**Background**

Builders of model cars, aircraft and small robots need a standard-size digital position servo with metal gears. It must be strong enough for steering and fast enough for control surfaces. We make small gears and moulded parts, and want a servo that uses both skills. We expect to build 100,000 a year.

**Goals**

- 0.80 N m stall torque and 0.07 s per 60° unloaded, both at 6 V.
- Hold 0.27 N m continuously (1.35 kg on a 20 mm horn) in air at up to 45 °C.
- Travel 90° each way from neutral.
- No more than 1° of play at the output.
- Factory cost of no more than US$9.

**Constraints**

- Supply 4.8 to 6 V through a three-pole, 2.54 mm receiver plug, rated 3 A and 3.5 A peak.
- Command pulses of 1520 µs at neutral, at up to 330 Hz.
- The body drops into a 41 x 20.7 mm frame opening. This has a notch for the lead, 8 mm wide and 5 mm deep, in the end nearer the output.
- Four M3 frame screws, 48 to 49.5 mm apart lengthwise and 10 mm across.
- Output axis on the centreline, 10.1 mm from the middle of the screw pattern.
- Horns have the standard 25-tooth spline, 5.9 mm across, and an M3 screw.
- No more than 30 mm below the mounting face, and 50 mm from base to output end.
- Mass no more than 70 g.
- Dry use; no protection against water is needed.
- Our finest gear cutters are module 0.3, and our plastics presses run two-plate tools without side cores.

# The design

**Torque, speed and one plug**

The plug allows 3.5 A peak, so at 6 V the motor, lead and bridge together must have at least 6/3.5 = 1.71 Ω. I take a 17 x 19 mm brushed motor of 1.75 Ω, which makes about 1.85 Ω in the whole loop and 6/1.85 = 3.2 A at stall. It gives 2.7 mN m an ampere, and I allow 0.3 A for drag. That leaves (3.24 - 0.3) x 2.7 = 7.9 mN m at the shaft, and about 19,300 rpm unloaded.

The ratio now has a narrow window. With gears at an assumed 83 %, 0.80 N m needs at least 0.80/(0.0079 x 0.83) = 122:1. The speed, 143 rpm at the output, allows at most 19,300/143 = 135:1. I choose 52/12 x 50/14 x 48/16 x 40/14 = 132.7:1.

On a 20 mm horn, stall also means 0.80/0.020 = 40 N across the output shaft. The bearings must carry that together with the tooth force.

**Folding four meshes into 40 mm**

Three meshes would save a gear, but each would need about 5.1:1. With a 12-tooth pinion at our finest module, 0.3, the wheel has 61 teeth and is 18.9 mm across. The case is only 17.8 mm wide inside. A 10-tooth pinion would leave about 0.25 mm of metal round a 2 mm shaft. So there are four meshes.

Laid out in a row, four meshes take 3 x 9.6 + 10.8 = 39.6 mm between motor and output, before the wheels' own radii. The inside is 38.1 mm long. I fold the train instead. Gears 1 and 3 run on one pin in the middle, and gear 2 runs on a pin directly above the motor. Motor and output are then 20.4 mm apart.

The fold puts gear 2 over the motor pinion. Its wheel is therefore a bell, with the teeth on its rim, standing over a plastic hood that covers the pinion and carries gear 2's pin. The price is a rim that hangs below its bore, which is only 4.5 mm long, so bore play shows as tilt.

The control board could lie under the motor, but with parts on both faces it would add some 4 mm. The depth below the mounting face would pass the 30 mm limit. It lies beside the motor, under the potentiometer.

**Gears that match their loads**

At 0.80 N m the last mesh carries 0.80/0.008 = 100 N at the output wheel's 8 mm pitch radius, and a cold motor can add about 9 %. That mesh gets module 0.4 and a 3.6 mm face. The pinion is hardened 42CrMo4. The output gear is 420 stainless, cut from bar already tempered to about 30 HRC, so it needs no later hardening. I estimate 1160 MPa on the flanks at stall and 650 MPa at the holding torque; wear life has to be tested.

The third wheel sees about 41 N on a 2.2 mm face, or some 41/(2.2 x 0.3 x 0.4) = 155 MPa at the tooth root. Aluminium 7075, which yields at about 500 MPa, carries that in a stall, so all three intermediate wheels are 7075, hard anodised against wear. The coat weakens teeth in fatigue, so their life under repeated stalls has to be tested. Steel wheels would add about 4 g and take longer to cut.

Each steel pinion is hobbed right through. One end of its teeth is turned down and pressed into a toothed hole in its wheel. The teeth carry the torque, and the press only holds the two together.

**The output and its bearings**

The first wheel reaches to within 2.8 mm of the output axis, so a bearing of 5 mm radius cannot sit beside it. I put the lower bearing above that wheel, on a hollow post of the gear deck, inside the output gear's hub. The upper one is pressed into the top cover, and their mid-planes are 9.5 mm apart. Both are open 6 x 10 x 2.5 mm ball bearings; dry use allows that.

The tooth force with its radial part is 106 N. At 0.80 N m the lower bearing takes up to 106 x 6.65/9.5 + 40 x 4.45/9.5 = 93 N, against a static rating of 218 N.

A 1.5 mm steel pin in the output wheel meets stops in the top cover at 95° each way. At stall it takes 0.80/0.0059 = 136 N.

**Reading the angle**

A magnet and sensor chip would avoid wear, but the cost aim favours a 5 kΩ potentiometer. It is screwed under the deck, with its shaft running up through the hollow post. A small acetal drive in the output gear grips the shaft's flats between two springy jaws. The shaft can slide and stand slightly off centre without adding play. Acetal relaxes, so the grip will fall with age; what is left must still turn the shaft without play, which aged samples have to show.

**Four layers, one of them metal**

Holding 0.27 N m takes at most 0.27/132.7/0.0027 = 0.75 A, or 0.75² x 1.75 = 1 W in the winding. An all-plastic case would trap that heat, and an all-aluminium one would need much milling. The cost aim settles it: only the layer round the motor is aluminium. It is a straight 6063 section, extruded, sawn and then milled to 15.2 mm, with a 17.1 mm cradle.

The bottom cover, gear deck and top cover are glass-filled nylon, which pays for its moulds at 100,000 a year. Every seat, hole and notch in them opens along the mould's pull, so two-plate tools suffice. The grommet needs a core along the lead, but its rubber tool does not run on the plastics presses.

The deck sets the gear centres. A drafted pocket centres the motor's 5.5 mm boss with 0.04 mm of play at its mouth. The top cover holds the other ends of the shafts, so it fits the deck's tabs with only 0.01 mm of play. The other joints have 0.1 mm.

Motor, potentiometer, bearings, hardened pins, screws and plug are bought.

**Wires and assembly**

The flat three-core lead leaves through a rubber grommet, squeezed 0.4 mm between notches in the bottom cover and the aluminium case. The potentiometer's wires have an S of slack, so the board can be drawn out for service once the motor's two short wires are unsoldered.

Pinions, bushes, gear 2's pin and the stop pin are pressed in first. Motor and potentiometer are screwed under the deck, and the aluminium case goes on. Gear 1 slides in at 18°, under the boss on the hood, and is laid flat before its pin goes in. Gear 2, the lower bearing, the output gear and gear 3 follow, then grease and the top cover. The servo is turned over to solder and seat the board. Four 2 x 32 mm screws then clamp all the layers from below. At 150 N each head presses its seat with 150/7.5 = 20 MPa.

**Check against the brief**

- Stall torque: to be tested on samples, with the fuse named below fitted. For a cold winding, at which servos are rated, I calculate 7.9 mN m x 132.7 x 0.83 = 0.87 N m, but the 83 % is assumed. With the winding 35 K warmer it drops to about 0.76 N m, short of 0.80. That stays open: either the buyer accepts a cold rating, which is still to be asked, or the motor must be stronger.
- Speed: to be tested. I calculate 0.069 s per 60° at steady speed, which leaves almost no margin. If samples are slower, the ratio must fall toward 122:1.
- Holding 0.27 N m at 45 °C: to be tested. I estimate a 35 K rise.
- Travel: met, 90° each way with stops at 95°.
- Play: to be tested; estimated at 0.8 to 0.9°.
- Supply and plug: met when holding, 0.75 A of 3 A. A brief stall is to be measured on samples: I calculate 3.2 A, but a cold day or a winding of low resistance would raise it. A winding 20 K colder already draws the full 3.5 A, so the duty at stall must be capped. Reversal at full speed is to be tested: the motor's own voltage could raise the current to (6 + 5.4)/1.85 = 6.2 A, so the firmware, which isn't in the model yet, has to take that voltage, reckoned from the potentiometer's speed, off the reverse drive. That leaves (0.6 + 5.4)/1.85 = 3.2 A. At 4.8 V the stall torque is about 0.68 N m.
- Command pulses: to be tested with the controller's firmware.
- Frame opening: met. The body is 40.5 x 20.2 mm in 41 x 20.7 mm, and the grommet stands 4.3 mm out in the lead's notch, 7 mm wide at most; the notch is 5 mm deep and 8 mm wide.
- Frame screws: met. The holes are 4.3 x 5 mm on 49 x 9.2 mm centres, and clear M3 screws over the whole pattern, 48 to 49.5 x 10 mm.
- Output position and horn: met. The axis is on the centreline, 10.1 mm from the middle of the screw pattern, and the spline has 25 teeth, 5.9 mm across, and an M3 thread. These teeth are finer than module 0.3, so they need a cutter of their own, still to be costed.
- Height: met, 26.9 of 30 mm below the mounting face and 44.0 of 50 mm overall.
- Mass: met, 62 of 70 g.
- Dry use: met. Open bearings and unsealed joints would not stand water.
- Cost: not costed; parts, tools and labour have to be totalled against US$9. The single metal layer, the potentiometer and the plain two-plate tools serve it.

Overheating remains a risk. There is no fuse or temperature sensor, and a held stall puts 3.24² x 1.75 = 18 W into the winding. After 1 s of full drive without movement the firmware must therefore cut the duty to 23 % at 6 V. That leaves 0.23 x 6/1.85 = 0.75 A and 1 W in the winding, as when holding 0.27 N m. A heavier load then pushes the horn back, and the data sheet must say so. So little current can move only (0.75 - 0.3) x 0.0027 x 132.7 x 0.83 = 0.13 N m, so every 2 s the firmware must try full drive for 0.1 s, and keep it if the output moves toward its commanded angle. In a lasting jam that averages (0.1 x 18 + 1.9 x 1)/2 = 1.85 W, which I estimate warms the winding by 65 K. How warm repeated stalls make the winding has to be tested. A shorted transistor could defeat the cut-back, and protection against that is missed: before release the board also needs a fuse ahead of the bridge that opens at a held stall; its rating has to be found by test, with the output blocked and a transistor shorted. It must also survive brief stalls and reversals, or a model aircraft could lose a control surface.

design.py (build123d, millimetres) builds the pieces and their assembly, and ends with product, the parts list, where each made piece names the folder of its shop programs. Its other words: bodies: what moves as one, the first standing still; joins: how the copies of a body hold; joints: a tree, each at 0 in the pose drawn; flexible: thin and springy; stops: copies that meet at the end of a range; couples: gears, screws, belts and cables; cables: drawn only; order: each copy with the way it comes from, and how far; show: about six seconds of the product at work; yearly: how many are made in a year; spec: the ratings, loads, sizes and flows of such a product; turn: leaves its place by turning; drives: what moves each axis; tools: tool points with their payload. Part 1 of 2:

FILE: design.py
"""Standard-size digital servo with metal gears: 0.80 N m and 0.07 s / 60 deg at 6 V."""
import math
from collections import namedtuple

from build123d import *


# Case: bottom cover, middle case, gear deck and top cover, stacked. Levels (_Z) are heights above the floor.
CASE_W, CASE_L, CORNER_R = 20.2, 40.5, 0.7
WALL, DRAFT = 1.2, 0.6
CASE_Z, DECK_Z, COVER_Z = 5.2, 20.4, 26.9
INNER_X, INNER_Y = CASE_W / 2 - WALL, CASE_L / 2 - WALL
OUTPUT_Y, MIDDLE_Y = 10.1, -0.7
MOTOR_Y = -10.3

# Case screws, one in each corner. Tightened to 150 N, a head presses its flat seat with 20 MPa.
SCREW_D, SCREW_L, SCREW_INSET = 2, 32, 2
SCREW_X, SCREW_Y = CASE_W / 2 - SCREW_INSET, CASE_L / 2 - SCREW_INSET
SCREW_HOLE, SCREW_PILOT, PILOT_DEPTH = 2.2, 1.6, 7.5

# Tabs that locate one layer in the next
TAB_T, TAB_W, TAB_H, TAB_LEAD, CASE_PLAY = 0.9, 2, 1, 10, 0.1
END_TAB_X, CASE_TAB_Y, COVER_TAB_Y = 4.7, -3.3, 13.8
COVER_TAB_H, COVER_PLAY = 1.5, 0.01  # the top cover is a push fit on the deck's tabs, since the two share every shaft

# Bottom cover
FOOT_H, FOOT_BEVEL, NOTCH = 1.7, 16, 4.3
DIMPLE_D, DIMPLE_H = 2.5, 0.1
NOTCH_WALL = 1

# Middle case, inside
CRADLE_D, CRADLE_WALL, CRADLE_LEAD = 17.1, 1.1, 0.3
CHANNEL_D, CHANNEL_SLIT, CHANNEL_REACH = 2.3, 1.4, 4.2
CASE_EDGE = 0.15

# Top cover. The lugs take the standard servo's four M3 screws, 48 to 49.5 x 10 apart.
LUG_SPAN, LUG_T, LUG_R = 56.6, 2.6, 2
LUG_HOLE_X, LUG_HOLE_Y, LUG_HOLE_W, LUG_HOLE_L, LUG_SLOT = 9.2, 49, 4.3, 5, 2.4
RIB_T, RIB_H, RIB_TIP_Y = 0.9, 1.9, 27
SHOULDER_Z, SHOULDER_R, EDGE_R = 35.9, 0.3, 0.15
PANEL_Z, PANEL_W, PANEL_L = 36.1, 19.2, 39.5  # a fine step runs round the shoulder
PLATEAU_Z, PLATEAU_D, PLATEAU_W = 38, 19.8, 17.4
PLATEAU_BLEND_R, PAD_R, FOOT_R = 2, 0.3, 0.2
PAD_Z, PAD_FROM_Y, PAD_TO_Y, BUMP_D = 38.6, -14.8, -1.3, 4.3
BULGE_D, BULGE_Y = 11.2, -11.6
BOSS_D, BOSS_Z, STEP_D, STEP_Z, SHAFT_HOLE = 13, 39.5, 11, 39.7, 6.2
LABEL_W, LABEL_L, LABEL_T, LABEL_R, LABEL_Y = 16, 10.9, 0.1, 0.7, -7.7
RECESS_H, RECESS_PLAY = 0.25, 0.15
ROOF_W, STOP_L, STOP_FROM_X, STOP_Z = 15.6, 3.6, 5.3, 33.5

# The motor gives 2.7 mN m an ampere; its winding, the lead and the bridge have 1.85 Ohm; motor and grease drag 0.3 A.
# At 6 V the output runs at 144 rpm, and at 83 % stalls at 0.87 N m and 3.2 A; at 4.8 V, 112 rpm and 0.68 N m.
# Holding the rated 0.27 N m takes 0.75 A at most: 1 W in the winding, which warms by some 35 K.
# Gear train, 52/12 x 50/14 x 48/16 x 40/14 = 132.7 : 1
Gear = namedtuple("Gear", "module teeth shift thinning")
BACKLASH, HARD_COAT = 0.015, 0.025  # the aluminium wheels' teeth are cut thinner by what anodising adds
MOTOR_PINION, WHEEL_1 = Gear(0.3, 12, 0.4, BACKLASH), Gear(0.3, 52, -0.4, BACKLASH + HARD_COAT)
PINION_1, WHEEL_2 = Gear(0.3, 14, 0.3, BACKLASH), Gear(0.3, 50, -0.3, BACKLASH + HARD_COAT)
PINION_2, WHEEL_3 = Gear(0.3, 16, 0.3, BACKLASH), Gear(0.3, 48, -0.3, BACKLASH + HARD_COAT)
PINION_3, OUTPUT_WHEEL = Gear(0.4, 14, 0.3, BACKLASH), Gear(0.4, 40, -0.3, BACKLASH)
# The last mesh, hardened steel on tempered steel, bears 650 MPa on its flanks at the rated torque and 1160 MPa at stall.
PRESSURE_ANGLE, END_PLAY = 20, 0.1
MOTOR_PINION_Z, MOTOR_PINION_L = 24, 2.4
GEAR_1_Z, WHEEL_1_T, PINION_1_L = 25, 1.2, 3.6
WHEEL_2_Z, WHEEL_2_T, PINION_2_Z = 26.7, 1.5, 31.1
BELL_D, BELL_BORE, BELL_H, BELL_WEB = 10.4, 8.2, 6.2, 1.5
PINION_3_Z, WHEEL_3_T, TRAIN_TOP_Z = GEAR_1_Z + PINION_1_L + END_PLAY, 2.2, 35.6
PINION_2_L, PINION_3_L = TRAIN_TOP_Z - PINION_2_Z, TRAIN_TOP_Z - PINION_3_Z
WHEEL_3_Z = TRAIN_TOP_Z - WHEEL_3_T

# Each pinion's teeth are turned down to a bevelled stub that is pressed into its wheel's toothed, countersunk hole
Stub = namedtuple("Stub", "d length pilot lead")
STUB_1 = Stub(4.5, WHEEL_1_T, 3.9, 0.3)
STUB_2 = Stub(5.1, WHEEL_2_Z + BELL_H - PINION_2_Z, 4.5, 0.5)  # its bevel leaves a plain thrust face inside the teeth
STUB_3 = Stub(5.8, WHEEL_3_T, 5, 0.5)
STUB_PRESS, FLANK_PRESS, STUB_MOUTH, GEAR_EDGE = 0.04, 0.01, 0.1, 0.1

# Hardened gear pins and their knurled bushes. Teeth, bores and bearings leave 0.8 deg of play at the output
PIN_D, PIN_BORE, PIN_TOP_Z, MIDDLE_PIN_L, HOOD_PIN_L = 2, 2.02, 37.4, 14, 10
PINION_1_BORE = 2.03  # wider, since its thin hub closes as it is pressed into its wheel
BUSH_D, BUSH_BORE, BUSH_L, BUSH_EDGE = 3.5, 2.01, 1.8, 0.15
BUSH_BOSS_D, BUSH_PRESS, BUSH_PROUD, HOOD_PRESS = 5.8, 0.03, 0.2, 0.02
LOWER_BUSH_Z, UPPER_BUSH_Z = GEAR_1_Z - END_PLAY - BUSH_L, TRAIN_TOP_Z + END_PLAY

# Output gear: the standard 25-tooth servo spline, 5.9 across, with an M3 thread for the horn's screw
SPLINE_TEETH, SPLINE_D, SPLINE_ROOT_D, SPLINE_LAND, SPLINE_EDGE = 25, 5.9, 5.2, 0.1, 0.4
SPLINE_Z, TOP_Z = 39.5, 44
RUNOUT_D, RUNOUT_Z = 5.1, 39  # a groove under the spline, in which its cutter runs out
HORN_THREAD, HORN_PITCH, HORN_SINK = 3, 0.5, 3.5
HORN_THREAD_L, HORN_HOLE_L = 6, 7.5
OUTPUT_Z, HUB_D, OUTPUT_WHEEL_Z, OUTPUT_WHEEL_T = 26.8, 14, 29.1, 3.6  # its face clears wheel 3 with the end play of both taken up
NECK_D, COLLAR_D, COLLAR_T = 5.9, 6.5, 0.3
JAW_BORE, JAW_BORE_Z = 4.4, 35
STOP_PIN_D, STOP_PIN_L, STOP_PIN_R, STOP_PIN_Z, STEEL_PRESS = 1.5, 6, 5.9, 29.9, 0.02
TRAVEL, STOP_ANGLE = 90, 95  # each way: the most that is commanded, and to the stops

# Two open MR106 ball bearings, static rating 218 N; at stall, with 40 N across the spline, each bears about 95 N
BEARING_BORE, BEARING_D, BEARING_W, INNER_LAND_D, OUTER_LAND_D = 6, 10, 2.5, 7.2, 8.8
BEARING_PLAY, END_FLOAT = 0.005, 0.2  # each is pressed into or onto its moulding; the output gear pushes on, and floats between them
JOURNAL_D, LOWER_SEAT_D = BEARING_BORE - BEARING_PLAY, BEARING_D + BEARING_PLAY
UPPER_SEAT_D, POST_D = BEARING_D + 0.05, BEARING_BORE + 0.04
CRUSH_RIBS, CRUSH_R, CRUSH_PRESS = 8, 0.25, 0.2  # ribs in the cover's seat grip the upper bearing
UPPER_Z, SEAT_LEAD, MOUTH = 36.3, 0.3, 0.4  # a seat's mouth is this much wider than what goes in
COLLAR_Z, POST_TOP_Z = UPPER_Z - END_FLOAT, OUTPUT_Z + BEARING_W

# Motor
MOTOR_D, MOTOR_L, MOTOR_Z = 17, 19, 22.4
MOTOR_BOSS_D, MOTOR_BOSS_H, MOTOR_SHAFT_D = 5.5, 1.2, 2
MOTOR_BOSS_PLAY = 0.04  # at the mouth of the deck's drafted pocket, which centres the boss and so sets the first mesh
MOTOR_SCREW_D, MOTOR_SCREW_L, MOTOR_SCREW_X, MOTOR_SCREW_HOLE = 1.6, 3, 5.5, 1.8
MOTOR_TAP_L, TERMINAL_X, TERMINAL_L = 2.4, 5.5, 1.6

# Potentiometer
POT_W, POT_H, POT_EAR_W, POT_EAR_T, POT_SLEEVE_D, POT_SLEEVE_H = 10, 4.5, 3.4, 1.2, 4, 1
POT_SHAFT_D, POT_FLATS, POT_TOP_Z = 3, 1.5, 34.7
POT_SCREW_D, POT_SCREW_L, POT_SCREW_X, POT_PILOT = 1.7, 5, 6.8, 1.35
POT_PIN_PITCH, POT_PIN_Y, POT_PIN_L = 2.5, -5.8, 6

# Potentiometer drive: a disc, pressed into the output gear and clocked by a peg, with two springy jaws.
# Each jaw presses a flat with 2 N, so that 5 mN m pass without play; the shaft can still slide and stand off centre
DRIVE_Z, DRIVE_T, DRIVE_PRESS, DRIVE_SLOT_L, DRIVE_LEAD = POST_TOP_Z + 0.3, 1, 0.1, 3.3, 20
JAW_L, JAW_W, JAW_D, JAW_ROOT_GAP, JAW_GRIP = 3.8, 3, 4.2, 1.6, 0.16  # as wide as the flats, with round backs that follow their bore
PEG_HOLE, PEG_PLAY, PEG_L, PEG_R = 1.2, 0.05, 0.9, 3.4

# Gear deck, inside
DECK_T, HOOD_D, HOOD_ROOF_Z, HOOD_BOSS_D, WHEEL_1_ROOM_R = 1.4, 7.5, 26.7, 5.2, 8.2
DECK_TOP_Z, HOOD_Z = MOTOR_Z + DECK_T, PINION_2_Z - END_PLAY
WHEEL_1_TILT = 18  # gear 1 is slid in under the hood's boss at this angle, then laid flat
POST_BORE, POST_RIB_T, POST_RIB_Z, PILOT_PLAY = 3.2, 1, 26.4, 0.1

# Control board, its pad and the places of its wires
BOARD_W, BOARD_FROM_Y, BOARD_TO_Y, BOARD_T, BOARD_R, BOARD_NOTCH_R = 18.5, -1, 17.8, 1, 1, 1.4
BOARD_PLAY, PAD_HOLE = 0.1, 0.8  # the board lies in a recess of the middle case, just above its lower end
BOARD_Z = CASE_Z + BOARD_PLAY
BOARD_TOP_Z = BOARD_Z + BOARD_T
LEAD_PADS = [(2.2, 15), (0, 15), (-2.2, 15)]  # signal, supply, ground
MOTOR_PADS = [(-6.9, 0.9), (6.9, 0.9)]
POT_PADS = [(3.6, 9.2), (5.4, 9.2), (7.2, 9.2)]  # ground, wiper, 3.3 V
FOAM_W, FOAM_L, FOAM_T, FOAM_R, FOAM_Y = 11, 12, 4, 1, 7.5  # the chips squeeze it by 25 %, and it holds the board in its recess

# Lead, grommet and plug
CORE_D, LEAD_Z, LEAD_L = 1.3, 3.7, 265
MOTOR_WIRE_D, POT_WIRE_D, POT_LOOP_R = 1, 0.8, 2.5
GROMMET_W, GROMMET_Z, FLANGE_W, FLANGE_T, FLANGE_DROP = 5.6, 1.5, 7, 0.8, 0.2
CASE_NOTCH_H, FLANGE_RISE, NOTCH_FLARE = 0.5, 1, 0.5  # its neck sits in a notch of the middle case, its flanges astride the wall
LEAD_GRIP, NECK_SQUEEZE = 0.2, 0.4  # the grommet is this much tight on the lead, and between its two notches
NOSE_W, NOSE_H, NOSE_L, NOSE_TAPER = 6, 3.2, 3.5, 3
PLUG_W, PLUG_H, PLUG_L, PLUG_PITCH = 7.9, 2.7, 14, 2.54  # JR servo plug

ON_BASE = (Align.CENTER, Align.CENTER, Align.MIN)
HANGING = (Align.CENTER, Align.CENTER, Align.MAX)


def levels(origin_z):
    """For a piece whose origin lies at origin_z: the plane at any level of the product."""
    return lambda z: Plane.XY.offset(z - origin_z)


def drafted(plan, height, angle=DRAFT):
    """A level plan drawn up or down by height, narrowing as it goes by the mould's draft (widening, if that is negative)."""
    bodies = []
    for face in plan.faces():
        with BuildPart() as body:
            extrude(face, amount=abs(height), dir=(0, 0, math.copysign(1, height)))
            draft(body.faces().filter_by(Axis.Z, reverse=True), Plane(face.center(), z_dir=(0, 0, height)), angle)
        bodies.append(body.part)
    return bodies


def seat(d, depth, mouth_d, angle=30):
    """A flat-bottomed hole that goes down from z = 0, with a lead-in at this angle to its axis."""
    lead = (mouth_d - d) / 2 / math.tan(math.radians(angle))
    with BuildPart() as hole:
        with BuildSketch(Plane.XZ):
            Polygon((0, 0), (0, -depth), (d / 2, -depth), (d / 2, -lead), (mouth_d / 2, 0), align=None)
        revolve(axis=Axis.Z)
    return hole.part


def polar(radius, angle):
    return radius * math.cos(angle), radius * math.sin(angle)


def tip_d(gear):
    return gear.module * (gear.teeth + 2 + 2 * gear.shift)


def root_d(gear):
    return gear.module * (gear.teeth - 2.5 + 2 * gear.shift)


def half_tooth(gear, radius):
    """Half the angle that an involute tooth spans at this radius, in radians."""
    alpha, pitch_r = math.radians(PRESSURE_ANGLE), gear.module * gear.teeth / 2
    thickness = gear.module * (math.pi / 2 + 2 * gear.shift * math.tan(alpha)) - gear.thinning
    roll = math.acos(min(1, pitch_r * math.cos(alpha) / radius))
    return thickness / (2 * pitch_r) + math.tan(alpha) - alpha - math.tan(roll) + roll


def tooth_gaps(gear):
    """The gaps between a gear's teeth; one tooth stands on +x."""
    pitch, root, rim = 2 * math.pi / gear.teeth, root_d(gear) / 2, tip_d(gear) / 2 + 0.05
    base = gear.module * gear.teeth / 2 * math.cos(math.radians(PRESSURE_ANGLE))
    foot = base if base > root + 0.05 else root
    radii = (foot, (foot + rim) / 2, rim)
    near = [polar(r, half_tooth(gear, r)) for r in radii]
    far = [polar(r, pitch - half_tooth(gear, r)) for r in radii]
    floor = [polar(root, half_tooth(gear, foot)), polar(root, pitch / 2), polar(root, pitch - half_tooth(gear, foot))]
    with BuildSketch() as gap:
        with BuildLine():
            for three in (near, far, floor):
                ThreePointArc(*three)
            Polyline(near[-1], polar(rim + 0.2, pitch / 2), far[-1])
            if foot > root:
                Line(floor[0], near[0])
                Line(floor[-1], far[0])
        make_face()
    with BuildSketch() as gaps:
        with PolarLocations(0, gear.teeth):
            add(gap.sketch)
    return gaps.sketch


def tight(pinion):
    """The teeth of the hole that is pressed onto this pinion."""
    return pinion._replace(thinning=pinion.thinning + FLANK_PRESS)


def stub_hole(pinion, stub, depth):
    """The toothed hole that grips a pinion's stub, going down from z = 0; the countersink bevels its teeth, which turn the stub's into line."""
    with BuildPart() as hole:
        with BuildSketch():
            Circle((stub.d - STUB_PRESS) / 2)
            add(tooth_gaps(tight(pinion)), mode=Mode.SUBTRACT)
        extrude(amount=-depth)
        add(seat(stub.pilot, depth, stub.d + STUB_MOUTH, 45))
    return hole.part


def spline_groove(number):
    """The corners of one V groove of the output spline, from tooth tip to tooth tip."""
    pitch, land = 2 * math.pi / SPLINE_TEETH, SPLINE_LAND / SPLINE_D
    root, tip = SPLINE_ROOT_D / 2, SPLINE_D / 2
    return [polar(r, number * pitch + angle) for r, angle in ((tip, land), (root, pitch / 2 - land), (root, pitch / 2 + land), (tip, pitch - land))]


def spline_grooves():
    with BuildSketch() as grooves:
        with PolarLocations(0, SPLINE_TEETH):
            Polygon(*reversed(spline_groove(0)), polar(SPLINE_D / 2 + 0.3, math.pi / SPLINE_TEETH), align=None)
    return grooves.sketch


def corners(reach):
    """Four rounded patches that reach this far in from the case's corners."""
    with BuildSketch() as patches:
        with GridLocations(CASE_W, CASE_L, 2, 2):
            RectangleRounded(2 * reach, 2 * reach, reach - SCREW_INSET)
    return patches.sketch


def room(reach=2 * SCREW_INSET, wall=WALL):
    """The inside of a moulded layer, between its walls and its four screw columns."""
    with BuildSketch() as inside:
        Rectangle(CASE_W - 2 * wall, CASE_L - 2 * wall)
        add(corners(reach), mode=Mode.SUBTRACT)
        fillet([v for v in inside.vertices() if min(CASE_W / 2 - abs(v.X), CASE_L / 2 - abs(v.Y)) < wall + 0.01], 0.3)
    return inside.sketch


def tabs(side_ys, ends, root=0, play=CASE_PLAY):
    """Locating tabs along both sides and at the ends; root widens them into the wall that carries them."""
    inset = play + (TAB_T - root) / 2
    with BuildSketch() as plan:
        with Locations(*[(side * (INNER_X - inset), y) for side in (-1, 1) for y in side_ys]):
            Rectangle(TAB_T + root, TAB_W)
        with Locations(*[(side * END_TAB_X, end * (INNER_Y - inset)) for side in (-1, 1) for end in ends]):
            Rectangle(TAB_W, TAB_T + root)
    return plan.sketch


def screw_places():
    return GridLocations(2 * SCREW_X, 2 * SCREW_Y, 2, 2)


def grommet_notch():
    """The bottom cover's notch for the grommet's neck, flared at its mouth."""
    half, flare_z = GROMMET_W / 2, CASE_Z - 2 * NOTCH_FLARE
    side = [(half, GROMMET_Z), (half + (flare_z - GROMMET_Z) * math.tan(math.radians(DRAFT)), flare_z), (half + NOTCH_FLARE, CASE_Z)]
    with BuildPart() as notch:
        with BuildSketch(Plane.XZ.offset(WALL / 2 - CASE_L / 2)):
            Polygon(*side, *[(-x, z) for x, z in reversed(side)], align=None)
        extrude(amount=WALL, both=True)
    return notch.part


def make_bottom_cover():
    at = levels(0)
    with BuildPart() as cover:
        with BuildSketch(at(CASE_Z)):
            RectangleRounded(CASE_W, CASE_L, CORNER_R)
        extrude(amount=FOOT_H - CASE_Z, taper=DRAFT)
        extrude(cover.faces().sort_by(Axis.Z)[0], amount=FOOT_H, taper=FOOT_BEVEL)
        fillet(cover.edges().group_by(Axis.Z)[0], EDGE_R)
        Cylinder(DIMPLE_D / 2, DIMPLE_H, align=ON_BASE, mode=Mode.SUBTRACT)
        # Corner notches for the screw heads
        add(drafted(corners(NOTCH), FOOT_H), mode=Mode.SUBTRACT)
        # Inside, stepped over the notches
        step_z = FOOT_H + NOTCH_WALL
        add(drafted(at(CASE_Z) * room(), step_z - CASE_Z), mode=Mode.SUBTRACT)
        add(drafted(at(step_z) * room(NOTCH + NOTCH_WALL, WALL + 0.1), WALL - step_z), mode=Mode.SUBTRACT)
        # Tabs into the middle case
        add(drafted(at(CASE_Z) * tabs([CASE_TAB_Y], [1], root=0.4), WALL - CASE_Z, -DRAFT))
        add(drafted(at(CASE_Z) * tabs([CASE_TAB_Y], [1]), TAB_H, TAB_LEAD))
        add(grommet_notch(), mode=Mode.SUBTRACT)
        with Locations((0, 0, FOOT_H)), screw_places():
            Cylinder(SCREW_HOLE / 2, CASE_Z - FOOT_H, align=ON_BASE, mode=Mode.SUBTRACT)
    return cover.part


def case_section(stock=0):
    """The middle case's extruded section: motor cradle, bay for the board, four open screw channels; stock is left outside and in the cradle."""
    with BuildSketch() as bay:
        with Locations((0, INNER_Y)):
            Rectangle(2 * INNER_X, INNER_Y - MOTOR_Y, align=(Align.CENTER, Align.MAX))
        with Locations((0, MOTOR_Y)):
            Circle(CRADLE_D / 2 + CRADLE_WALL, mode=Mode.SUBTRACT)
        add(corners(CHANNEL_REACH), mode=Mode.SUBTRACT)
        fillet([v for v in bay.vertices() if abs(v.X) > INNER_X - 0.01 or v.Y > INNER_Y - 0.01], 0.4)
    with BuildSketch() as section:
        RectangleRounded(CASE_W + 2 * stock, CASE_L + 2 * stock, CORNER_R + stock)
        add(bay.sketch, mode=Mode.SUBTRACT)
        with Locations((0, MOTOR_Y)):
            Circle(CRADLE_D / 2 - stock, mode=Mode.SUBTRACT)
        for x in (-1, 1):
            for y in (-1, 1):
                with Locations(Location((x * SCREW_X, y * SCREW_Y), math.degrees(math.atan2(-y, -x)))):
                    Circle(CHANNEL_D / 2, mode=Mode.SUBTRACT)
                    Rectangle(CHANNEL_REACH, CHANNEL_SLIT, align=(Align.MIN, Align.CENTER), mode=Mode.SUBTRACT)
    return section.sketch


def board_recess(wider=0):
    play = BOARD_PLAY + wider
    with BuildSketch() as plan:
        with Locations((0, (BOARD_FROM_Y + BOARD_TO_Y) / 2)):
            RectangleRounded(BOARD_W + 2 * play, BOARD_TO_Y - BOARD_FROM_Y + 2 * play, BOARD_R + play)
    return plan.sketch


def make_middle_case():
    height = DECK_Z - CASE_Z
    with BuildPart() as case:
        extrude(case_section(), amount=height)
        chamfer([edge for face in case.faces().filter_by(Axis.Z) for edge in face.outer_wire().edges()], CASE_EDGE)
        # Lead-in for the motor
        with Locations((0, MOTOR_Y, height)):
            Cone(CRADLE_D / 2 - CRADLE_LEAD, CRADLE_D / 2 + CRADLE_LEAD, 2 * CRADLE_LEAD, align=HANGING, mode=Mode.SUBTRACT)
        # Recess for the board, with its lead-in, and the notch for the grommet
        extrude(board_recess(), amount=BOARD_TOP_Z - CASE_Z, mode=Mode.SUBTRACT)
        extrude(board_recess(SEAT_LEAD), amount=SEAT_LEAD, taper=45, mode=Mode.SUBTRACT)
        with Locations((0, CASE_L / 2 - WALL / 2)):
            Box(GROMMET_W + 2 * CASE_PLAY, WALL + 2 * CASE_PLAY, CASE_NOTCH_H, align=ON_BASE, mode=Mode.SUBTRACT)
    return case.part


def bush_seat():
    return seat(BUSH_D - BUSH_PRESS, BUSH_L - BUSH_PROUD, BUSH_D + MOUTH)


def pinion_room():
    """The room in the deck's hood for the motor's boss and pinion, from the deck's underside up."""
    with BuildPart() as pocket:
        with BuildSketch(levels(DECK_Z)(MOTOR_Z)):
            with Locations((0, MOTOR_Y)):
                Circle(MOTOR_BOSS_D / 2 + MOTOR_BOSS_PLAY / 2)
        extrude(amount=HOOD_ROOF_Z - MOTOR_Z, taper=DRAFT)
    return pocket.part


def bearing_post():
    """The deck's post for the lower bearing, relieved on the side where wheel 1 passes."""
    at = levels(DECK_Z)
    with BuildPart() as post:
        with Locations(at(DECK_TOP_Z)), Locations((0, OUTPUT_Y)):
            Cone(POST_D / 2 + 0.04, POST_D / 2, OUTPUT_Z - DECK_TOP_Z, align=ON_BASE)
        with Locations(at(OUTPUT_Z)), Locations((0, OUTPUT_Y)):
            Cylinder(POST_D / 2, BEARING_W, align=ON_BASE)
        chamfer(post.edges().group_by(Axis.Z)[-1], SEAT_LEAD)
        with BuildSketch(at(DECK_TOP_Z)):
            with Locations((0, MIDDLE_Y)):
                Circle(WHEEL_1_ROOM_R)
        extrude(amount=POST_TOP_Z - DECK_TOP_Z, taper=-DRAFT, mode=Mode.SUBTRACT)
    return post.part


def make_gear_deck():
    at = levels(DECK_Z)
    with BuildPart() as deck:
        with BuildSketch(at(COVER_Z)):
            RectangleRounded(CASE_W, CASE_L, CORNER_R)
        extrude(amount=DECK_Z - COVER_Z, taper=DRAFT)
        add(drafted(at(COVER_Z) * room(), DECK_TOP_Z - COVER_Z), mode=Mode.SUBTRACT)
        add(drafted(room(), MOTOR_Z - DECK_Z), mode=Mode.SUBTRACT)
        # Tabs down into the middle case and up into the top cover
        add(drafted(tabs([CASE_TAB_Y], [1], root=0.4), MOTOR_Z - DECK_Z, -DRAFT))
        add(drafted(tabs([CASE_TAB_Y], [1]), -TAB_H, TAB_LEAD))
        upper = ([-COVER_TAB_Y, COVER_TAB_Y], [-1, 1])
        add(drafted(at(COVER_Z) * tabs(*upper, root=0.4, play=COVER_PLAY), DECK_TOP_Z - COVER_Z, -DRAFT))
        add(drafted(at(COVER_Z) * tabs(*upper, play=COVER_PLAY), COVER_TAB_H))
        chamfer(deck.edges().group_by(Axis.Z)[-1], SEAT_LEAD)
        # Hood over the motor pinion, open toward wheel 1; gear 2's pin is pressed deep into the round boss on it
        with BuildSketch(at(DECK_TOP_Z)):
            with Locations((0, MOTOR_Y)):
                Circle(HOOD_D / 2)
            with Locations((0, MIDDLE_Y)):
                Circle(WHEEL_1_ROOM_R, mode=Mode.SUBTRACT)
        extrude(amount=HOOD_ROOF_Z + DECK_T - DECK_TOP_Z, taper=DRAFT)
        with BuildSketch(at(HOOD_ROOF_Z)):
            with Locations((0, MOTOR_Y)):
                Circle(HOOD_BOSS_D / 2)
        extrude(amount=HOOD_Z - HOOD_ROOF_Z, taper=DRAFT)
        add(pinion_room(), mode=Mode.SUBTRACT)
        with Locations(at(HOOD_Z)), Locations((0, MOTOR_Y)):
            add(seat(PIN_D - HOOD_PRESS, HOOD_Z - PIN_TOP_Z + HOOD_PIN_L, PIN_D + MOUTH), mode=Mode.SUBTRACT)
        with Locations(at(DECK_TOP_Z)), Locations((0, MOTOR_Y)), GridLocations(2 * MOTOR_SCREW_X, 0, 2, 1):
            Hole(MOTOR_SCREW_HOLE / 2, DECK_T)
        # Boss for the middle pin's bush
        boss_z = LOWER_BUSH_Z + BUSH_L - BUSH_PROUD
        with BuildSketch(at(DECK_TOP_Z)):
            with Locations((0, MIDDLE_Y)):
                Circle(BUSH_BOSS_D / 2)
        extrude(amount=boss_z - DECK_TOP_Z, taper=DRAFT)
        with Locations(at(boss_z)), Locations((0, MIDDLE_Y)):
            add(bush_seat(), mode=Mode.SUBTRACT)
        # Hollow post for the lower bearing, with a shoulder on the side away from wheel 1
        add(bearing_post())
        with BuildSketch(at(DECK_TOP_Z)):
            with Locations((0, OUTPUT_Y)):
                Circle(INNER_LAND_D / 2)
            with Locations((0, MIDDLE_Y)):
                Circle(WHEEL_1_ROOM_R + 0.7, mode=Mode.SUBTRACT)
        extrude(amount=OUTPUT_Z - DECK_TOP_Z, taper=DRAFT)
        # Ribs from the post to the walls, with bosses for the potentiometer's screws
        with BuildSketch(at(DECK_TOP_Z)):
            with Locations((0, OUTPUT_Y)):
                Rectangle(2 * POT_SCREW_X, POST_RIB_T)
                with GridLocations(2 * POT_SCREW_X + 1, 0, 2, 1):
                    RectangleRounded(POT_EAR_W + 1, POT_EAR_W, 1)
        extrude(amount=POST_RIB_Z - DECK_TOP_Z, taper=DRAFT)
        with Locations(at(MOTOR_Z).rotated((0, 180, 0))), Locations((0, OUTPUT_Y)):
            add(seat(POT_SLEEVE_D + PILOT_PLAY, POT_SLEEVE_H + END_PLAY, POT_SLEEVE_D + MOUTH), mode=Mode.SUBTRACT)
            Hole(POST_BORE / 2)
            with GridLocations(2 * POT_SCREW_X, 0, 2, 1):
                Hole(POT_PILOT / 2)
        with screw_places():
            Hole(SCREW_HOLE / 2)
    return deck.part


def plateau(wall=0, width=PLATEAU_W):
    """The plan of the top cover's raised roof: round over the output wheel, straight over the other gears."""
    with BuildSketch() as plan:
        with Locations((0, OUTPUT_Y)):
            Circle(PLATEAU_D / 2 - wall)
            Rectangle(width, OUTPUT_Y - PAD_FROM_Y - wall, align=(Align.CENTER, Align.MAX))
        fillet(plan.vertices().filter_by_position(Axis.Y, MIDDLE_Y, OUTPUT_Y - 1), PLATEAU_BLEND_R)
        fillet(plan.vertices().group_by(Axis.Y)[0], PAD_R)
        with Locations((0, BULGE_Y)):
            Circle(BULGE_D / 2 - wall)
    return plan.sketch


def label_pad():
    with BuildSketch() as plan:
        with Locations((0, PAD_FROM_Y)):
            Rectangle(PLATEAU_W, PAD_TO_Y - PAD_FROM_Y, align=(Align.CENTER, Align.MIN))
        fillet(plan.vertices().group_by(Axis.Y)[0], PAD_R)
        with Locations((0, MIDDLE_Y)):
            Circle(BUMP_D / 2)
    return plan.sketch


def stops():
    """The plan of the two stops that the stop pin meets, each a box of three ribs and the side wall."""
    face_y = OUTPUT_Y + STOP_PIN_R * math.cos(math.radians(STOP_ANGLE)) - STOP_PIN_D / 2
    with BuildSketch() as plan:
        with Locations((STOP_FROM_X, face_y - STOP_L / 2)):
            Rectangle(INNER_X - STOP_FROM_X, STOP_L, align=(Align.MIN, Align.CENTER))
            with Locations((WALL, 0)):
                Rectangle(INNER_X, STOP_L - 2 * WALL, align=(Align.MIN, Align.CENTER), mode=Mode.SUBTRACT)
        mirror(about=Plane.YZ)
    return plan.sketch


def make_top_cover():
    at = levels(COVER_Z)
    ceiling_z, roof_z = SHOULDER_Z - WALL, PLATEAU_Z - WALL
    with BuildPart() as rib:
        with BuildSketch(Plane.YZ):
            Polygon((INNER_Y, LUG_T / 2), (RIB_TIP_Y, LUG_T / 2), (RIB_TIP_Y, LUG_T),
                    (CASE_L / 2 - 0.5, LUG_T + RIB_H), (INNER_Y, LUG_T + RIB_H), align=None)
        extrude(amount=RIB_T / 2, both=True)
        fillet(rib.edges().sort_by(SortBy.LENGTH)[-4:].sort_by(Axis.Z)[-2:], RIB_T / 3)
    with BuildPart() as cover:
        # Lugs with four slotted holes
        with BuildSketch():
            RectangleRounded(CASE_W, LUG_SPAN, LUG_R)
        extrude(amount=LUG_T, taper=DRAFT)
        with BuildSketch():
            with GridLocations(LUG_HOLE_X, LUG_HOLE_Y, 2, 2):
                SlotOverall(LUG_HOLE_L, LUG_HOLE_W, rotation=90)
            with GridLocations(LUG_HOLE_X, LUG_SPAN, 2, 2):
                Rectangle(LUG_SLOT, LUG_SPAN - LUG_HOLE_Y)
        extrude(amount=LUG_T, mode=Mode.SUBTRACT)
        fillet(cover.edges().group_by(Axis.Z)[-1], EDGE_R)
        # Body up to the shoulder with its stepped panel, and a rib on each lug
        with BuildSketch():
            RectangleRounded(CASE_W, CASE_L, CORNER_R)
        extrude(amount=SHOULDER_Z - COVER_Z, taper=DRAFT)
        fillet(cover.edges().group_by(Axis.Z)[-1], SHOULDER_R)
        with BuildSketch(at(SHOULDER_Z)):
            RectangleRounded(PANEL_W, PANEL_L, PAD_R)
        extrude(amount=PANEL_Z - SHOULDER_Z, taper=DRAFT)
        with PolarLocations(0, 2):
            add(rib.part)
        # Plateau with its bulge, label pad with the bump over the middle pin, stepped bearing boss
        foot_z = SHOULDER_Z - SHOULDER_R
        add(drafted(at(foot_z) * plateau(), PLATEAU_Z - foot_z))
        fillet(cover.edges().group_by(Axis.Z)[-1], EDGE_R)
        add(drafted(at(foot_z) * label_pad(), PAD_Z - foot_z))
        fillet(cover.edges().group_by(Axis.Z)[-1], EDGE_R)
        with BuildSketch(at(PAD_Z)):
            with Locations((0, LABEL_Y)):
                RectangleRounded(LABEL_W + 2 * RECESS_PLAY, LABEL_L + 2 * RECESS_PLAY, LABEL_R + RECESS_PLAY)
        extrude(amount=-RECESS_H, mode=Mode.SUBTRACT)
        for d, z in ((BOSS_D, BOSS_Z), (STEP_D, STEP_Z)):
            with BuildSketch(at(PLATEAU_Z)):
                with Locations((0, OUTPUT_Y)):
                    Circle(d / 2)
            extrude(amount=z - PLATEAU_Z, taper=DRAFT)
            fillet(cover.edges().group_by(Axis.Z)[-1], EDGE_R)
        # Blends at the foot of the boss, and where pad and bulge stand on the panel
        level = lambda z: cover.edges().filter_by_position(Axis.Z, z - COVER_Z - 0.01, z - COVER_Z + 0.01)
        fillet([e for e in level(PLATEAU_Z).filter_by(GeomType.CIRCLE) if e.is_closed], FOOT_R)
        fillet([e for e in level(PANEL_Z) if abs(e.center().X) < PANEL_W / 2 - 0.1 and -INNER_Y < e.center().Y < OUTPUT_Y], FOOT_R)
        # Inside, with the stops
        add(drafted(room(), ceiling_z - COVER_Z), mode=Mode.SUBTRACT)
        add(drafted(at(ceiling_z) * (plateau(WALL, ROOF_W) - stops()), roof_z - ceiling_z), mode=Mode.SUBTRACT)
        add(drafted(at(ceiling_z) * stops(), STOP_Z - ceiling_z))
        # Seats for the two bushes and the upper bearing, open downward
        with Locations(at(UPPER_BUSH_Z + BUSH_PROUD).rotated((0, 180, 0))), Locations((0, MOTOR_Y), (0, MIDDLE_Y)):
            Cylinder(BUSH_BOSS_D / 2, roof_z - UPPER_BUSH_Z - BUSH_PROUD, align=HANGING)
            add(bush_seat(), mode=Mode.SUBTRACT)
        with Locations(at(UPPER_Z).rotated((0, 180, 0))), Locations((0, OUTPUT_Y)):
            Cylinder(BEARING_D / 2 + WALL, roof_z - UPPER_Z, align=HANGING)
            add(seat(UPPER_SEAT_D, BEARING_W, BEARING_D + MOUTH), mode=Mode.SUBTRACT)
            Hole(OUTER_LAND_D / 2, BEARING_W + END_FLOAT)
            Hole(SHAFT_HOLE / 2)
        # Crush ribs in the bearing's seat
        with Locations(at(UPPER_Z + SEAT_LEAD)), Locations((0, OUTPUT_Y)), PolarLocations((BEARING_D - CRUSH_PRESS) / 2 + CRUSH_R, CRUSH_RIBS):
            Cone(CRUSH_R / 2, CRUSH_R, SEAT_LEAD, align=ON_BASE)
            with Locations((0, 0, SEAT_LEAD)):
                Cylinder(CRUSH_R, BEARING_W - 2 * SEAT_LEAD, align=ON_BASE)
        # Pilot holes for the case screws
        with Locations(Plane.XY.rotated((0, 180, 0))), screw_places():
            add(seat(SCREW_PILOT, PILOT_DEPTH, SCREW_D), mode=Mode.SUBTRACT)
    return cover.part


def make_label():
    with BuildPart() as label:
        with BuildSketch():
            RectangleRounded(LABEL_W, LABEL_L, LABEL_R)
        extrude(amount=LABEL_T)
    return label.part


def pinion(gear, length, bore, stub=None):
    """A pinion along z, with its stub at the lower end."""
    tip, edge = tip_d(gear) / 2, GEAR_EDGE
    foot = [(tip - edge, 0), (tip, edge)]
    if stub:
        foot = [(stub.d / 2 - stub.lead, 0), (stub.d / 2, stub.lead), (stub.d / 2, stub.length), (tip, stub.length)]
    with BuildPart() as part:
        with BuildSketch(Plane.XZ):
            Polygon((bore / 2, edge), (bore / 2 + edge, 0), *foot, (tip, length - edge), (tip - edge, length),
                    (bore / 2 + edge, length), (bore / 2, length - edge), align=None)
        revolve(axis=Axis.Z)
        extrude(tooth_gaps(gear), amount=length, mode=Mode.SUBTRACT)
    return part.part


def make_motor_pinion():
    return pinion(MOTOR_PINION, MOTOR_PINION_L, MOTOR_SHAFT_D - STEEL_PRESS)


def make_pinion_1():
    return pinion(PINION_1, PINION_1_L, PINION_1_BORE, STUB_1)


def make_pinion_2():
    return pinion(PINION_2, PINION_2_L, PIN_BORE, STUB_2)


def make_pinion_3():
    return pinion(PINION_3, PINION_3_L, PIN_BORE, STUB_3)


def wheel(gear, thickness, pinion, stub):
    """A flat wheel; its pinion is pressed in from above."""
    with BuildPart() as part:
        Cylinder(tip_d(gear) / 2, thickness, align=ON_BASE)
        extrude(tooth_gaps(gear), amount=thickness, mode=Mode.SUBTRACT)
        with Locations((0, 0, thickness)):
            add(stub_hole(pinion, stub, thickness), mode=Mode.SUBTRACT)
    return part.part


def make_wheel_1():
    return wheel(WHEEL_1, WHEEL_1_T, PINION_1, STUB_1)


def make_wheel_2():
    """A bell that stands over the deck's hood, with the teeth on its rim."""
    with BuildPart() as bell:
        Cylinder(tip_d(WHEEL_2) / 2, WHEEL_2_T, align=ON_BASE)
        Cylinder(BELL_D / 2, BELL_H, align=ON_BASE)
        chamfer(bell.edges().group_by(Axis.Z)[-1], SEAT_LEAD)
        Cylinder(BELL_BORE / 2, BELL_H - BELL_WEB, align=ON_BASE, mode=Mode.SUBTRACT)
        extrude(tooth_gaps(WHEEL_2), amount=WHEEL_2_T, mode=Mode.SUBTRACT)
        with Locations((0, 0, BELL_H)):
            add(stub_hole(PINION_2, STUB_2, BELL_WEB), mode=Mode.SUBTRACT)
    return bell.part


def make_wheel_3():
    return wheel(WHEEL_3, WHEEL_3_T, PINION_3, STUB_3)


def make_output_gear():
    at = levels(OUTPUT_Z)
    wheel_top_z, neck_z = OUTPUT_WHEEL_Z + OUTPUT_WHEEL_T, COLLAR_Z - COLLAR_T
    outline = [(0, OUTPUT_Z), (HUB_D / 2, OUTPUT_Z), (HUB_D / 2, OUTPUT_WHEEL_Z),
               (tip_d(OUTPUT_WHEEL) / 2, OUTPUT_WHEEL_Z), (tip_d(OUTPUT_WHEEL) / 2, wheel_top_z),
               (NECK_D / 2, wheel_top_z), (NECK_D / 2, neck_z), (COLLAR_D / 2, neck_z), (COLLAR_D / 2, COLLAR_Z),
               (JOURNAL_D / 2, COLLAR_Z), (JOURNAL_D / 2, UPPER_Z + BEARING_W), (SPLINE_D / 2, RUNOUT_Z),
               (RUNOUT_D / 2, RUNOUT_Z), (RUNOUT_D / 2, SPLINE_Z), (SPLINE_D / 2, SPLINE_Z),
               (SPLINE_D / 2, TOP_Z - SPLINE_EDGE), (SPLINE_D / 2 - SPLINE_EDGE, TOP_Z), (0, TOP_Z)]
    with BuildPart() as gear:
        with BuildSketch(Plane.XZ):
            Polygon(*[(r, z - OUTPUT_Z) for r, z in outline], align=None)
        revolve(axis=Axis.Z)
        extrude(at(OUTPUT_WHEEL_Z) * tooth_gaps(OUTPUT_WHEEL), amount=OUTPUT_WHEEL_T, mode=Mode.SUBTRACT)
        extrude(at(SPLINE_Z) * spline_grooves(), amount=TOP_Z - SPLINE_Z, mode=Mode.SUBTRACT)
        # Thread for the horn's screw
        with Locations(at(TOP_Z)):
            add(seat(HORN_THREAD, HORN_THREAD_L, HORN_SINK, 45), mode=Mode.SUBTRACT)
            Hole((HORN_THREAD - HORN_PITCH) / 2, HORN_HOLE_L)
        # Seats of the lower bearing and of the potentiometer drive, with room for its jaws and a hole for its peg
        with Locations(Plane.XY.rotated((0, 180, 0))):
            add(seat(LOWER_SEAT_D, BEARING_W, BEARING_D + MOUTH), mode=Mode.SUBTRACT)
            Hole(OUTER_LAND_D / 2, DRIVE_Z + DRIVE_T - OUTPUT_Z)
            Hole(JAW_BORE / 2, JAW_BORE_Z - OUTPUT_Z)
        with Locations(at(DRIVE_Z + DRIVE_T)), Locations((0, -PEG_R)):
            Cylinder(PEG_HOLE / 2, PEG_L, align=ON_BASE, mode=Mode.SUBTRACT)
            with Locations((0, 0, PEG_L)):
                Cone(PEG_HOLE / 2, 0, 0.3 * PEG_HOLE, align=ON_BASE, mode=Mode.SUBTRACT)  # the drill's point clears the peg's bevelled end
        # Blind hole for the stop pin
        with Locations(at(wheel_top_z)), Locations((0, STOP_PIN_R)):
            Hole((STOP_PIN_D - STEEL_PRESS) / 2, wheel_top_z - STOP_PIN_Z)
    return gear.part


def blade_way():
    """The way of the potentiometer's flatted shaft through its drive: a funnel in the disc, then the narrowing gap between the jaws."""
    closing = math.degrees(math.atan((JAW_ROOT_GAP - POT_FLATS + JAW_GRIP) / 2 / JAW_L))
    with BuildPart() as way:
        with BuildSketch(Plane.XY.offset(DRIVE_T)) as root:
            Rectangle(DRIVE_SLOT_L, JAW_ROOT_GAP)
        extrude(amount=JAW_L, taper=closing)
        add(drafted(root.sketch, -DRIVE_T, -DRIVE_LEAD))
    return way.part


def make_potentiometer_drive():
    """Drawn as moulded, with the jaws closer than the flats that they grip."""
    with BuildPart() as drive:
        Cylinder((OUTER_LAND_D + DRIVE_PRESS) / 2, DRIVE_T, align=ON_BASE)
        chamfer(drive.edges().group_by(Axis.Z)[-1], SEAT_LEAD)
        with Locations((0, -PEG_R, DRIVE_T)):
            Cylinder((PEG_HOLE - PEG_PLAY) / 2, PEG_L, align=ON_BASE)
        chamfer(drive.edges().group_by(Axis.Z)[-1], SEAT_LEAD)
        with BuildSketch(Plane.XY.offset(DRIVE_T)):
            Rectangle(JAW_W, JAW_D)
            Circle(JAW_D / 2, mode=Mode.INTERSECT)
        extrude(amount=JAW_L, taper=2)
        add(blade_way(), mode=Mode.SUBTRACT)
    return drive.part


def make_pin_bush():
    # Its straight knurl is drawn plain
    with BuildPart() as bush:
        Cylinder(BUSH_D / 2, BUSH_L, align=ON_BASE)
        chamfer(bush.edges().filter_by(GeomType.CIRCLE), BUSH_EDGE)
        with Locations((0, 0, BUSH_L)):
            add(seat(BUSH_BORE, BUSH_L, BUSH_BORE + 2 * BUSH_EDGE, 45), mode=Mode.SUBTRACT)
    return bush.part


def lead_way():
    """The grommet's opening, which grips the flat three-core lead."""
    with BuildSketch() as way:
        SlotOverall(3 * CORE_D, CORE_D - LEAD_GRIP)
    return way.sketch


def make_grommet():
    """Along y, with its origin on the lead's axis in the case's outer face."""
    across = lambda y: Plane.XZ.offset(-y)
    inner_y = -WALL - CASE_PLAY
    with BuildPart() as grommet:
        with BuildSketch(across(FLANGE_T), across(inner_y)):
            with Locations((0, GROMMET_Z - FLANGE_DROP - LEAD_Z)):
                RectangleRounded(FLANGE_W, CASE_Z + FLANGE_RISE - GROMMET_Z + FLANGE_DROP, 0.5, align=(Align.CENTER, Align.MIN))
        extrude(amount=FLANGE_T)
        chamfer(grommet.edges().filter_by_position(Axis.Y, inner_y - 0.01, 0.01), SEAT_LEAD)
        with BuildSketch(across(FLANGE_T / 2)):
            with Locations((0, GROMMET_Z - LEAD_Z)):
                RectangleRounded(GROMMET_W, CASE_Z + CASE_NOTCH_H + NECK_SQUEEZE - GROMMET_Z, SEAT_LEAD, align=(Align.CENTER, Align.MIN))
        extrude(amount=FLANGE_T - inner_y)
        with BuildSketch(across(FLANGE_T)):
            SlotOverall(NOSE_W, NOSE_H - 0.1)
        extrude(amount=-NOSE_L, taper=NOSE_TAPER)
        extrude(across(0) * lead_way(), amount=FLANGE_T + NOSE_L, both=True, mode=Mode.SUBTRACT)
    return grommet.part


def make_control_board():
    with BuildPart() as board:
        with BuildSketch() as plan:
            with Locations((0, BOARD_FROM_Y)):
                Rectangle(BOARD_W, BOARD_TO_Y - BOARD_FROM_Y, align=(Align.CENTER, Align.MIN))
            fillet(plan.vertices().group_by(Axis.Y)[0], BOARD_R)
            with Locations((-CASE_W / 2, SCREW_Y), (CASE_W / 2, SCREW_Y)):
                SlotCenterToCenter(2 * SCREW_INSET, 2 * BOARD_NOTCH_R, mode=Mode.SUBTRACT)
            with Locations(*LEAD_PADS, *MOTOR_PADS, *POT_PADS):
                Circle(PAD_HOLE / 2, mode=Mode.SUBTRACT)
        extrude(amount=BOARD_T)
    return board.part


def make_insulating_pad():
    with BuildPart() as pad:
        with BuildSketch():
            RectangleRounded(FOAM_W, FOAM_L, FOAM_R)
        extrude(amount=FOAM_T)
    return pad.part


def make_motor_stator():
    """Can with magnets, end cap and terminals; the origin is the middle of its front face."""
    with BuildPart() as can:
        Cylinder(MOTOR_D / 2, MOTOR_L, align=HANGING)
        fillet(can.edges().filter_by(GeomType.CIRCLE), 0.5)
        Cylinder(MOTOR_BOSS_D / 2, MOTOR_BOSS_H, align=ON_BASE)
        chamfer(can.edges().group_by(Axis.Z)[-1], SEAT_LEAD)
        with Locations((0, 0, -MOTOR_L)):
            Cylinder(2.5, 1.3, align=HANGING)
            with GridLocations(2 * TERMINAL_X, 0, 2, 1):
                Box(1.5, 0.3, TERMINAL_L, align=HANGING)
        with Locations((0, 0, -3)):
            Cylinder(6, MOTOR_L - 4.5, align=HANGING, mode=Mode.SUBTRACT)
        with Locations((0, 0, MOTOR_BOSS_H)):
            Hole(MOTOR_SHAFT_D / 2 + 0.02, MOTOR_BOSS_H + MOTOR_L + 0.6)
        with GridLocations(2 * MOTOR_SCREW_X, 0, 2, 1):
            Hole(MOTOR_SCREW_D / 2, MOTOR_TAP_L)
    return can.part


def make_motor_rotor():
    """Shaft, armature and commutator, about the stator's origin."""
    with BuildPart() as rotor:
        with Locations((0, 0, -MOTOR_L - 0.5)):
            Cylinder(MOTOR_SHAFT_D / 2, MOTOR_PINION_Z + MOTOR_PINION_L - MOTOR_Z + MOTOR_L + 0.5, align=ON_BASE)
        chamfer(rotor.edges().filter_by(GeomType.CIRCLE), 0.2)
        with Locations((0, 0, -3 - END_PLAY)):
            Cylinder(2, MOTOR_L - 4.5 - 2 * END_PLAY, align=HANGING)
        with Locations((0, 0, -4)):
            Cylinder(5.7, 10, align=HANGING)
    return rotor.part


def make_potentiometer_body():
    """The origin is the middle of the face that lies against the deck."""
    with BuildPart() as body:
        Box(POT_W, POT_W, POT_H, align=HANGING)
        with BuildSketch():
            SlotCenterToCenter(2 * POT_SCREW_X, POT_EAR_W)
            with GridLocations(2 * POT_SCREW_X, 0, 2, 1):
                Circle(POT_SCREW_D / 2 + 0.1, mode=Mode.SUBTRACT)
        extrude(amount=-POT_EAR_T)
        Cylinder(POT_SLEEVE_D / 2, POT_SLEEVE_H, align=ON_BASE)
        chamfer(body.edges().group_by(Axis.Z)[-1], 0.2)
        with Locations((0, 0, POT_SLEEVE_H)):
            Hole(POT_SHAFT_D / 2 + 0.02, POT_SLEEVE_H + 3)
        with Locations((0, POT_PIN_Y, -3)), GridLocations(POT_PIN_PITCH, 0, 3, 1):
            Box(0.8, 0.3, POT_PIN_L - 3, align=HANGING)
            Box(0.8, 1, 0.3, align=(Align.CENTER, Align.MIN, Align.MAX))
    return body.part


def make_potentiometer_shaft():
    with BuildPart() as shaft:
        with Locations((0, 0, -3)):
            Cylinder(POT_SHAFT_D / 2, POT_TOP_Z - MOTOR_Z + 3, align=ON_BASE)
        with Locations((0, 0, POST_TOP_Z - MOTOR_Z)), GridLocations(0, POT_FLATS + POT_SHAFT_D, 1, 2):
            Box(POT_SHAFT_D, POT_SHAFT_D, POT_TOP_Z - POST_TOP_Z, align=ON_BASE, mode=Mode.SUBTRACT)
        chamfer(shaft.edges().group_by(Axis.Z)[-1], SEAT_LEAD)
    return shaft.part


def make_inner_ring():
    with BuildPart() as ring:
        Cylinder(INNER_LAND_D / 2, BEARING_W, align=ON_BASE)
        Hole(BEARING_BORE / 2)
        chamfer(ring.edges().filter_by(GeomType.CIRCLE).group_by(SortBy.RADIUS)[0], 0.1)
    return ring.part


def make_outer_ring():
    """The outer ring with balls and cage, which lie below its faces."""
    with BuildPart() as ring:
        Cylinder(BEARING_D / 2, BEARING_W, align=ON_BASE)
        chamfer(ring.edges().filter_by(GeomType.CIRCLE), 0.1)
        Hole(INNER_LAND_D / 2 + 0.02)
        with Locations((0, 0, 0), (0, 0, BEARING_W)):
            Cylinder(OUTER_LAND_D / 2, 0.8, mode=Mode.SUBTRACT)
    return ring.part


def make_dowel(d, length):
    with BuildPart() as pin:
        Cylinder(d / 2, length, align=ON_BASE)
        chamfer(pin.edges().filter_by(GeomType.CIRCLE), d / 10)
    return pin.part

def make_screw(d, length, head_d, head_h, point):
    """Pan head with a cross recess; the shank points to -z and tapers over the length of its point."""
    tip = d / 2 - min(point, 0.4 * d)
    with BuildPart() as screw:
        with BuildSketch(Plane.XZ):
            with BuildLine():
                Polyline((0.31 * head_d, head_h), (0, head_h), (0, -length), (tip, -length), (d / 2, point - length),
                         (d / 2, 0), (head_d / 2, 0), (head_d / 2, head_h / 2))
                RadiusArc((head_d / 2, head_h / 2), (0.31 * head_d, head_h), -0.6 * head_h)
            make_face()
        revolve(axis=Axis.Z)
        with BuildSketch(Plane.XZ, Plane.YZ):
            Polygon((-0.28 * head_d, head_h), (-0.08 * head_d, 0.3 * head_h), (0.08 * head_d, 0.3 * head_h), (0.28 * head_d, head_h), align=None)
        extrude(amount=0.11 * d, both=True, mode=Mode.SUBTRACT)
    return screw.part


def make_plug():
    """It lies on z = 0; the lead enters at y = 0, the sockets open toward -y, and two bevels key it."""
    with BuildPart() as plug:
        Box(PLUG_W, PLUG_L, PLUG_H, align=(Align.CENTER, Align.MAX, Align.MIN))
        chamfer(plug.edges().filter_by(Axis.Y).group_by(Axis.Z)[0], 0.6)
        with GridLocations(PLUG_PITCH, 0, 3, 1):
            with Locations((0, -PLUG_L, PLUG_H / 2)):
                Box(1, 12, 1, mode=Mode.SUBTRACT)
            with Locations((0, 0, PLUG_H / 2)):
                Box(1.7, 4, 1.7, mode=Mode.SUBTRACT)
            with Locations((0, 4 - PLUG_L, PLUG_H)):
                Box(1.4, 3, 0.8, mode=Mode.SUBTRACT)
    return plug.part


def meshed(wheel, wheel_turn, toward, pinion):
    """The angle at which a pinion, lying in the direction toward from its wheel, has its teeth in the wheel's gaps."""
    return (toward + 180 - (180 - wheel.teeth * (toward - wheel_turn)) / pinion.teeth) % (360 / pinion.teeth)


TURN_3 = meshed(OUTPUT_WHEEL, 0, -90, PINION_3)
TURN_2 = meshed(WHEEL_3, TURN_3, -90, PINION_2)
TURN_1 = meshed(WHEEL_2, TURN_2, 90, PINION_1)
TURN_MOTOR = meshed(WHEEL_1, TURN_1, -90, MOTOR_PINION)

# The lead runs out from the grommet
SAG_X, SAG_Y, SAG_Z, BEND_Y, BEND_R = 0.5, 36, 2.5, 48, 9
HANK_X, HANK_Y, HANK_R, HANK_L, HANK_TURNS, HANK_RISE = -17, 24, 10, 8, 2, 1.5
NOSE_Y = CASE_L / 2 + FLANGE_T + NOSE_L
LAID_L = BEND_Y - NOSE_Y + math.pi * BEND_R + BEND_Y - HANK_Y + HANK_TURNS * 2 * (math.pi * HANK_R + HANK_L)
PLUG_Y = HANK_Y - (LEAD_L - PLUG_L - LAID_L)


def core(number):
    """The way of one core of the lead, from its pad to the plug: 0 signal, 1 supply, 2 ground."""
    side, (pad_x, pad_y) = 1 - number, LEAD_PADS[number]
    x, top_z = side * CORE_D, PLUG_H / 2 + HANK_TURNS * HANK_RISE
    way = [((pad_x, pad_y, BOARD_Z), (-0.75 * side, 1, -1 - abs(side) / 10)), ((x, INNER_Y - CASE_PLAY - FLANGE_T, LEAD_Z), (0, 1, 0)),
           ((x, NOSE_Y, LEAD_Z), (0, 1, 0)), ((x + SAG_X, SAG_Y, SAG_Z), (0.1, 1, 0))]
    for angle in (0, math.pi / 2, math.pi):
        dx, dy = polar(BEND_R + x, angle)
        way.append(((HANK_X + BEND_R + dx, BEND_Y + dy, top_z), (*polar(1, angle + math.pi / 2), 0)))
    for k in range(6 * HANK_TURNS):
        half, step = divmod(k, 3)
        angle = -math.pi * (half + step / 2)
        dx, dy = polar(HANK_R - x, angle)
        z = top_z + HANK_RISE * angle / (2 * math.pi)
        way.append(((HANK_X - HANK_R + dx, HANK_Y + half % 2 * HANK_L + dy, z), (*polar(1, angle - math.pi / 2), 0)))
    way.append(((HANK_X - x, PLUG_Y + 8, PLUG_H / 2), (0, -1, 0)))
    way.append(((HANK_X - side * PLUG_PITCH, PLUG_Y - 1.5, PLUG_H / 2), (0, -1, 0)))
    return way


def motor_wire(side, pad):
    z = MOTOR_Z - MOTOR_L - TERMINAL_L + MOTOR_WIRE_D / 2
    rise = BOARD_Z - z
    return [((side * TERMINAL_X, MOTOR_Y + 0.15, z), (0, 1, 0)), ((pad[0], pad[1] - math.sqrt(3) * rise, z), (0, 1, 0)),
            ((*pad, BOARD_Z), (0, 1, math.sqrt(3)))]


def pot_wire(number, pad):
    """An S of slack from the potentiometer's pin to its pad, so that the board can be drawn out of the case."""
    r, x, y, z = POT_LOOP_R, (number - 1) * POT_PIN_PITCH, OUTPUT_Y + POT_PIN_Y, MOTOR_Z - POT_PIN_L
    step, turn_y = pad[0] - x, pad[1] + r
    return [((x, y, z), (0, 0, -1)), ((x + 0.1 * step, y + r, z - r), (0.25, 1, 0)), ((x + 0.4 * step, turn_y, z - r), (0.4, 1, 0)),
            ((x + 0.7 * step, turn_y + r, (z + BOARD_TOP_Z) / 2), (0.35, 0, -1)), ((x + 0.95 * step, turn_y, BOARD_TOP_Z + r), (0.2, -1, 0)),
            ((*pad, BOARD_TOP_Z), (0, 0, -1))]


def cable(d, finish, way):
    return {"d": d, "finish": finish, "through": [["case", list(point), list(direction)] for point, direction in way]}


if __name__ == "__main__":
    SCREWS = [(x * SCREW_X, y * SCREW_Y) for y in (-1, 1) for x in (-1, 1)]
    OVER = (180, 0, 0)
    bush = make_pin_bush()
    case_screw = make_screw(SCREW_D, SCREW_L, 3.8, 1.66, 1.6)
    pot_screw = make_screw(POT_SCREW_D, POT_SCREW_L, 3.2, 1.41, 1.36)
    motor_screw = make_screw(MOTOR_SCREW_D, MOTOR_SCREW_L, 3.2, 1.3, 0.2)
    assembly = Compound(children=[
        Location((0, 0, 0)) * make_bottom_cover(),  # Bottom cover-1
        Location((0, 0, CASE_Z)) * make_middle_case(),  # Middle case-1
        Location((0, 0, DECK_Z)) * make_gear_deck(),  # Gear deck-1
        Location((0, 0, COVER_Z)) * make_top_cover(),  # Top cover-1
        Location((0, LABEL_Y, PAD_Z - RECESS_H)) * make_label(),  # Label-1
        Location((0, MOTOR_Y, MOTOR_Z)) * make_motor_stator(),  # Motor stator-1
        Location((0, MOTOR_Y, MOTOR_Z)) * make_motor_rotor(),  # Motor rotor-1
        Location((0, MOTOR_Y, MOTOR_PINION_Z), TURN_MOTOR) * make_motor_pinion(),  # Motor pinion-1
        Location((0, MIDDLE_Y, GEAR_1_Z), TURN_1) * make_wheel_1(),  # First wheel-1
        Location((0, MIDDLE_Y, GEAR_1_Z), TURN_1) * make_pinion_1(),  # First pinion-1
        Location((0, MOTOR_Y, WHEEL_2_Z), TURN_2) * make_wheel_2(),  # Second wheel-1
        Location((0, MOTOR_Y, PINION_2_Z), TURN_2) * make_pinion_2(),  # Second pinion-1
        Location((0, MIDDLE_Y, TRAIN_TOP_Z), (180, 0, -TURN_3)) * make_wheel_3(),  # Third wheel-1
        Location((0, MIDDLE_Y, TRAIN_TOP_Z), (180, 0, -TURN_3)) * make_pinion_3(),  # Third pinion-1
        Location((0, OUTPUT_Y, OUTPUT_Z)) * make_output_gear(),  # Output gear-1
        Location((0, OUTPUT_Y + STOP_PIN_R, STOP_PIN_Z)) * make_dowel(STOP_PIN_D, STOP_PIN_L),  # Stop pin-1
        Location((0, MIDDLE_Y, PIN_TOP_Z - MIDDLE_PIN_L)) * make_dowel(PIN_D, MIDDLE_PIN_L),  # Middle pin-1
        Location((0, MOTOR_Y, PIN_TOP_Z - HOOD_PIN_L)) * make_dowel(PIN_D, HOOD_PIN_L),  # Hood pin-1
        Location((0, MIDDLE_Y, LOWER_BUSH_Z)) * bush,  # Pin bush-1
        Location((0, MIDDLE_Y, UPPER_BUSH_Z + BUSH_L), OVER) * bush,  # Pin bush-2
        Location((0, MOTOR_Y, UPPER_BUSH_Z + BUSH_L), OVER) * bush,  # Pin bush-3
        Location((0, OUTPUT_Y, UPPER_Z)) * make_inner_ring(),  # Upper bearing inner ring-1
        Location((0, OUTPUT_Y, UPPER_Z)) * make_outer_ring(),  # Upper bearing outer ring-1
        Location((0, OUTPUT_Y, OUTPUT_Z)) * make_inner_ring(),  # Lower bearing inner ring-1
        Location((0, OUTPUT_Y, OUTPUT_Z)) * make_outer_ring(),  # Lower bearing outer ring-1
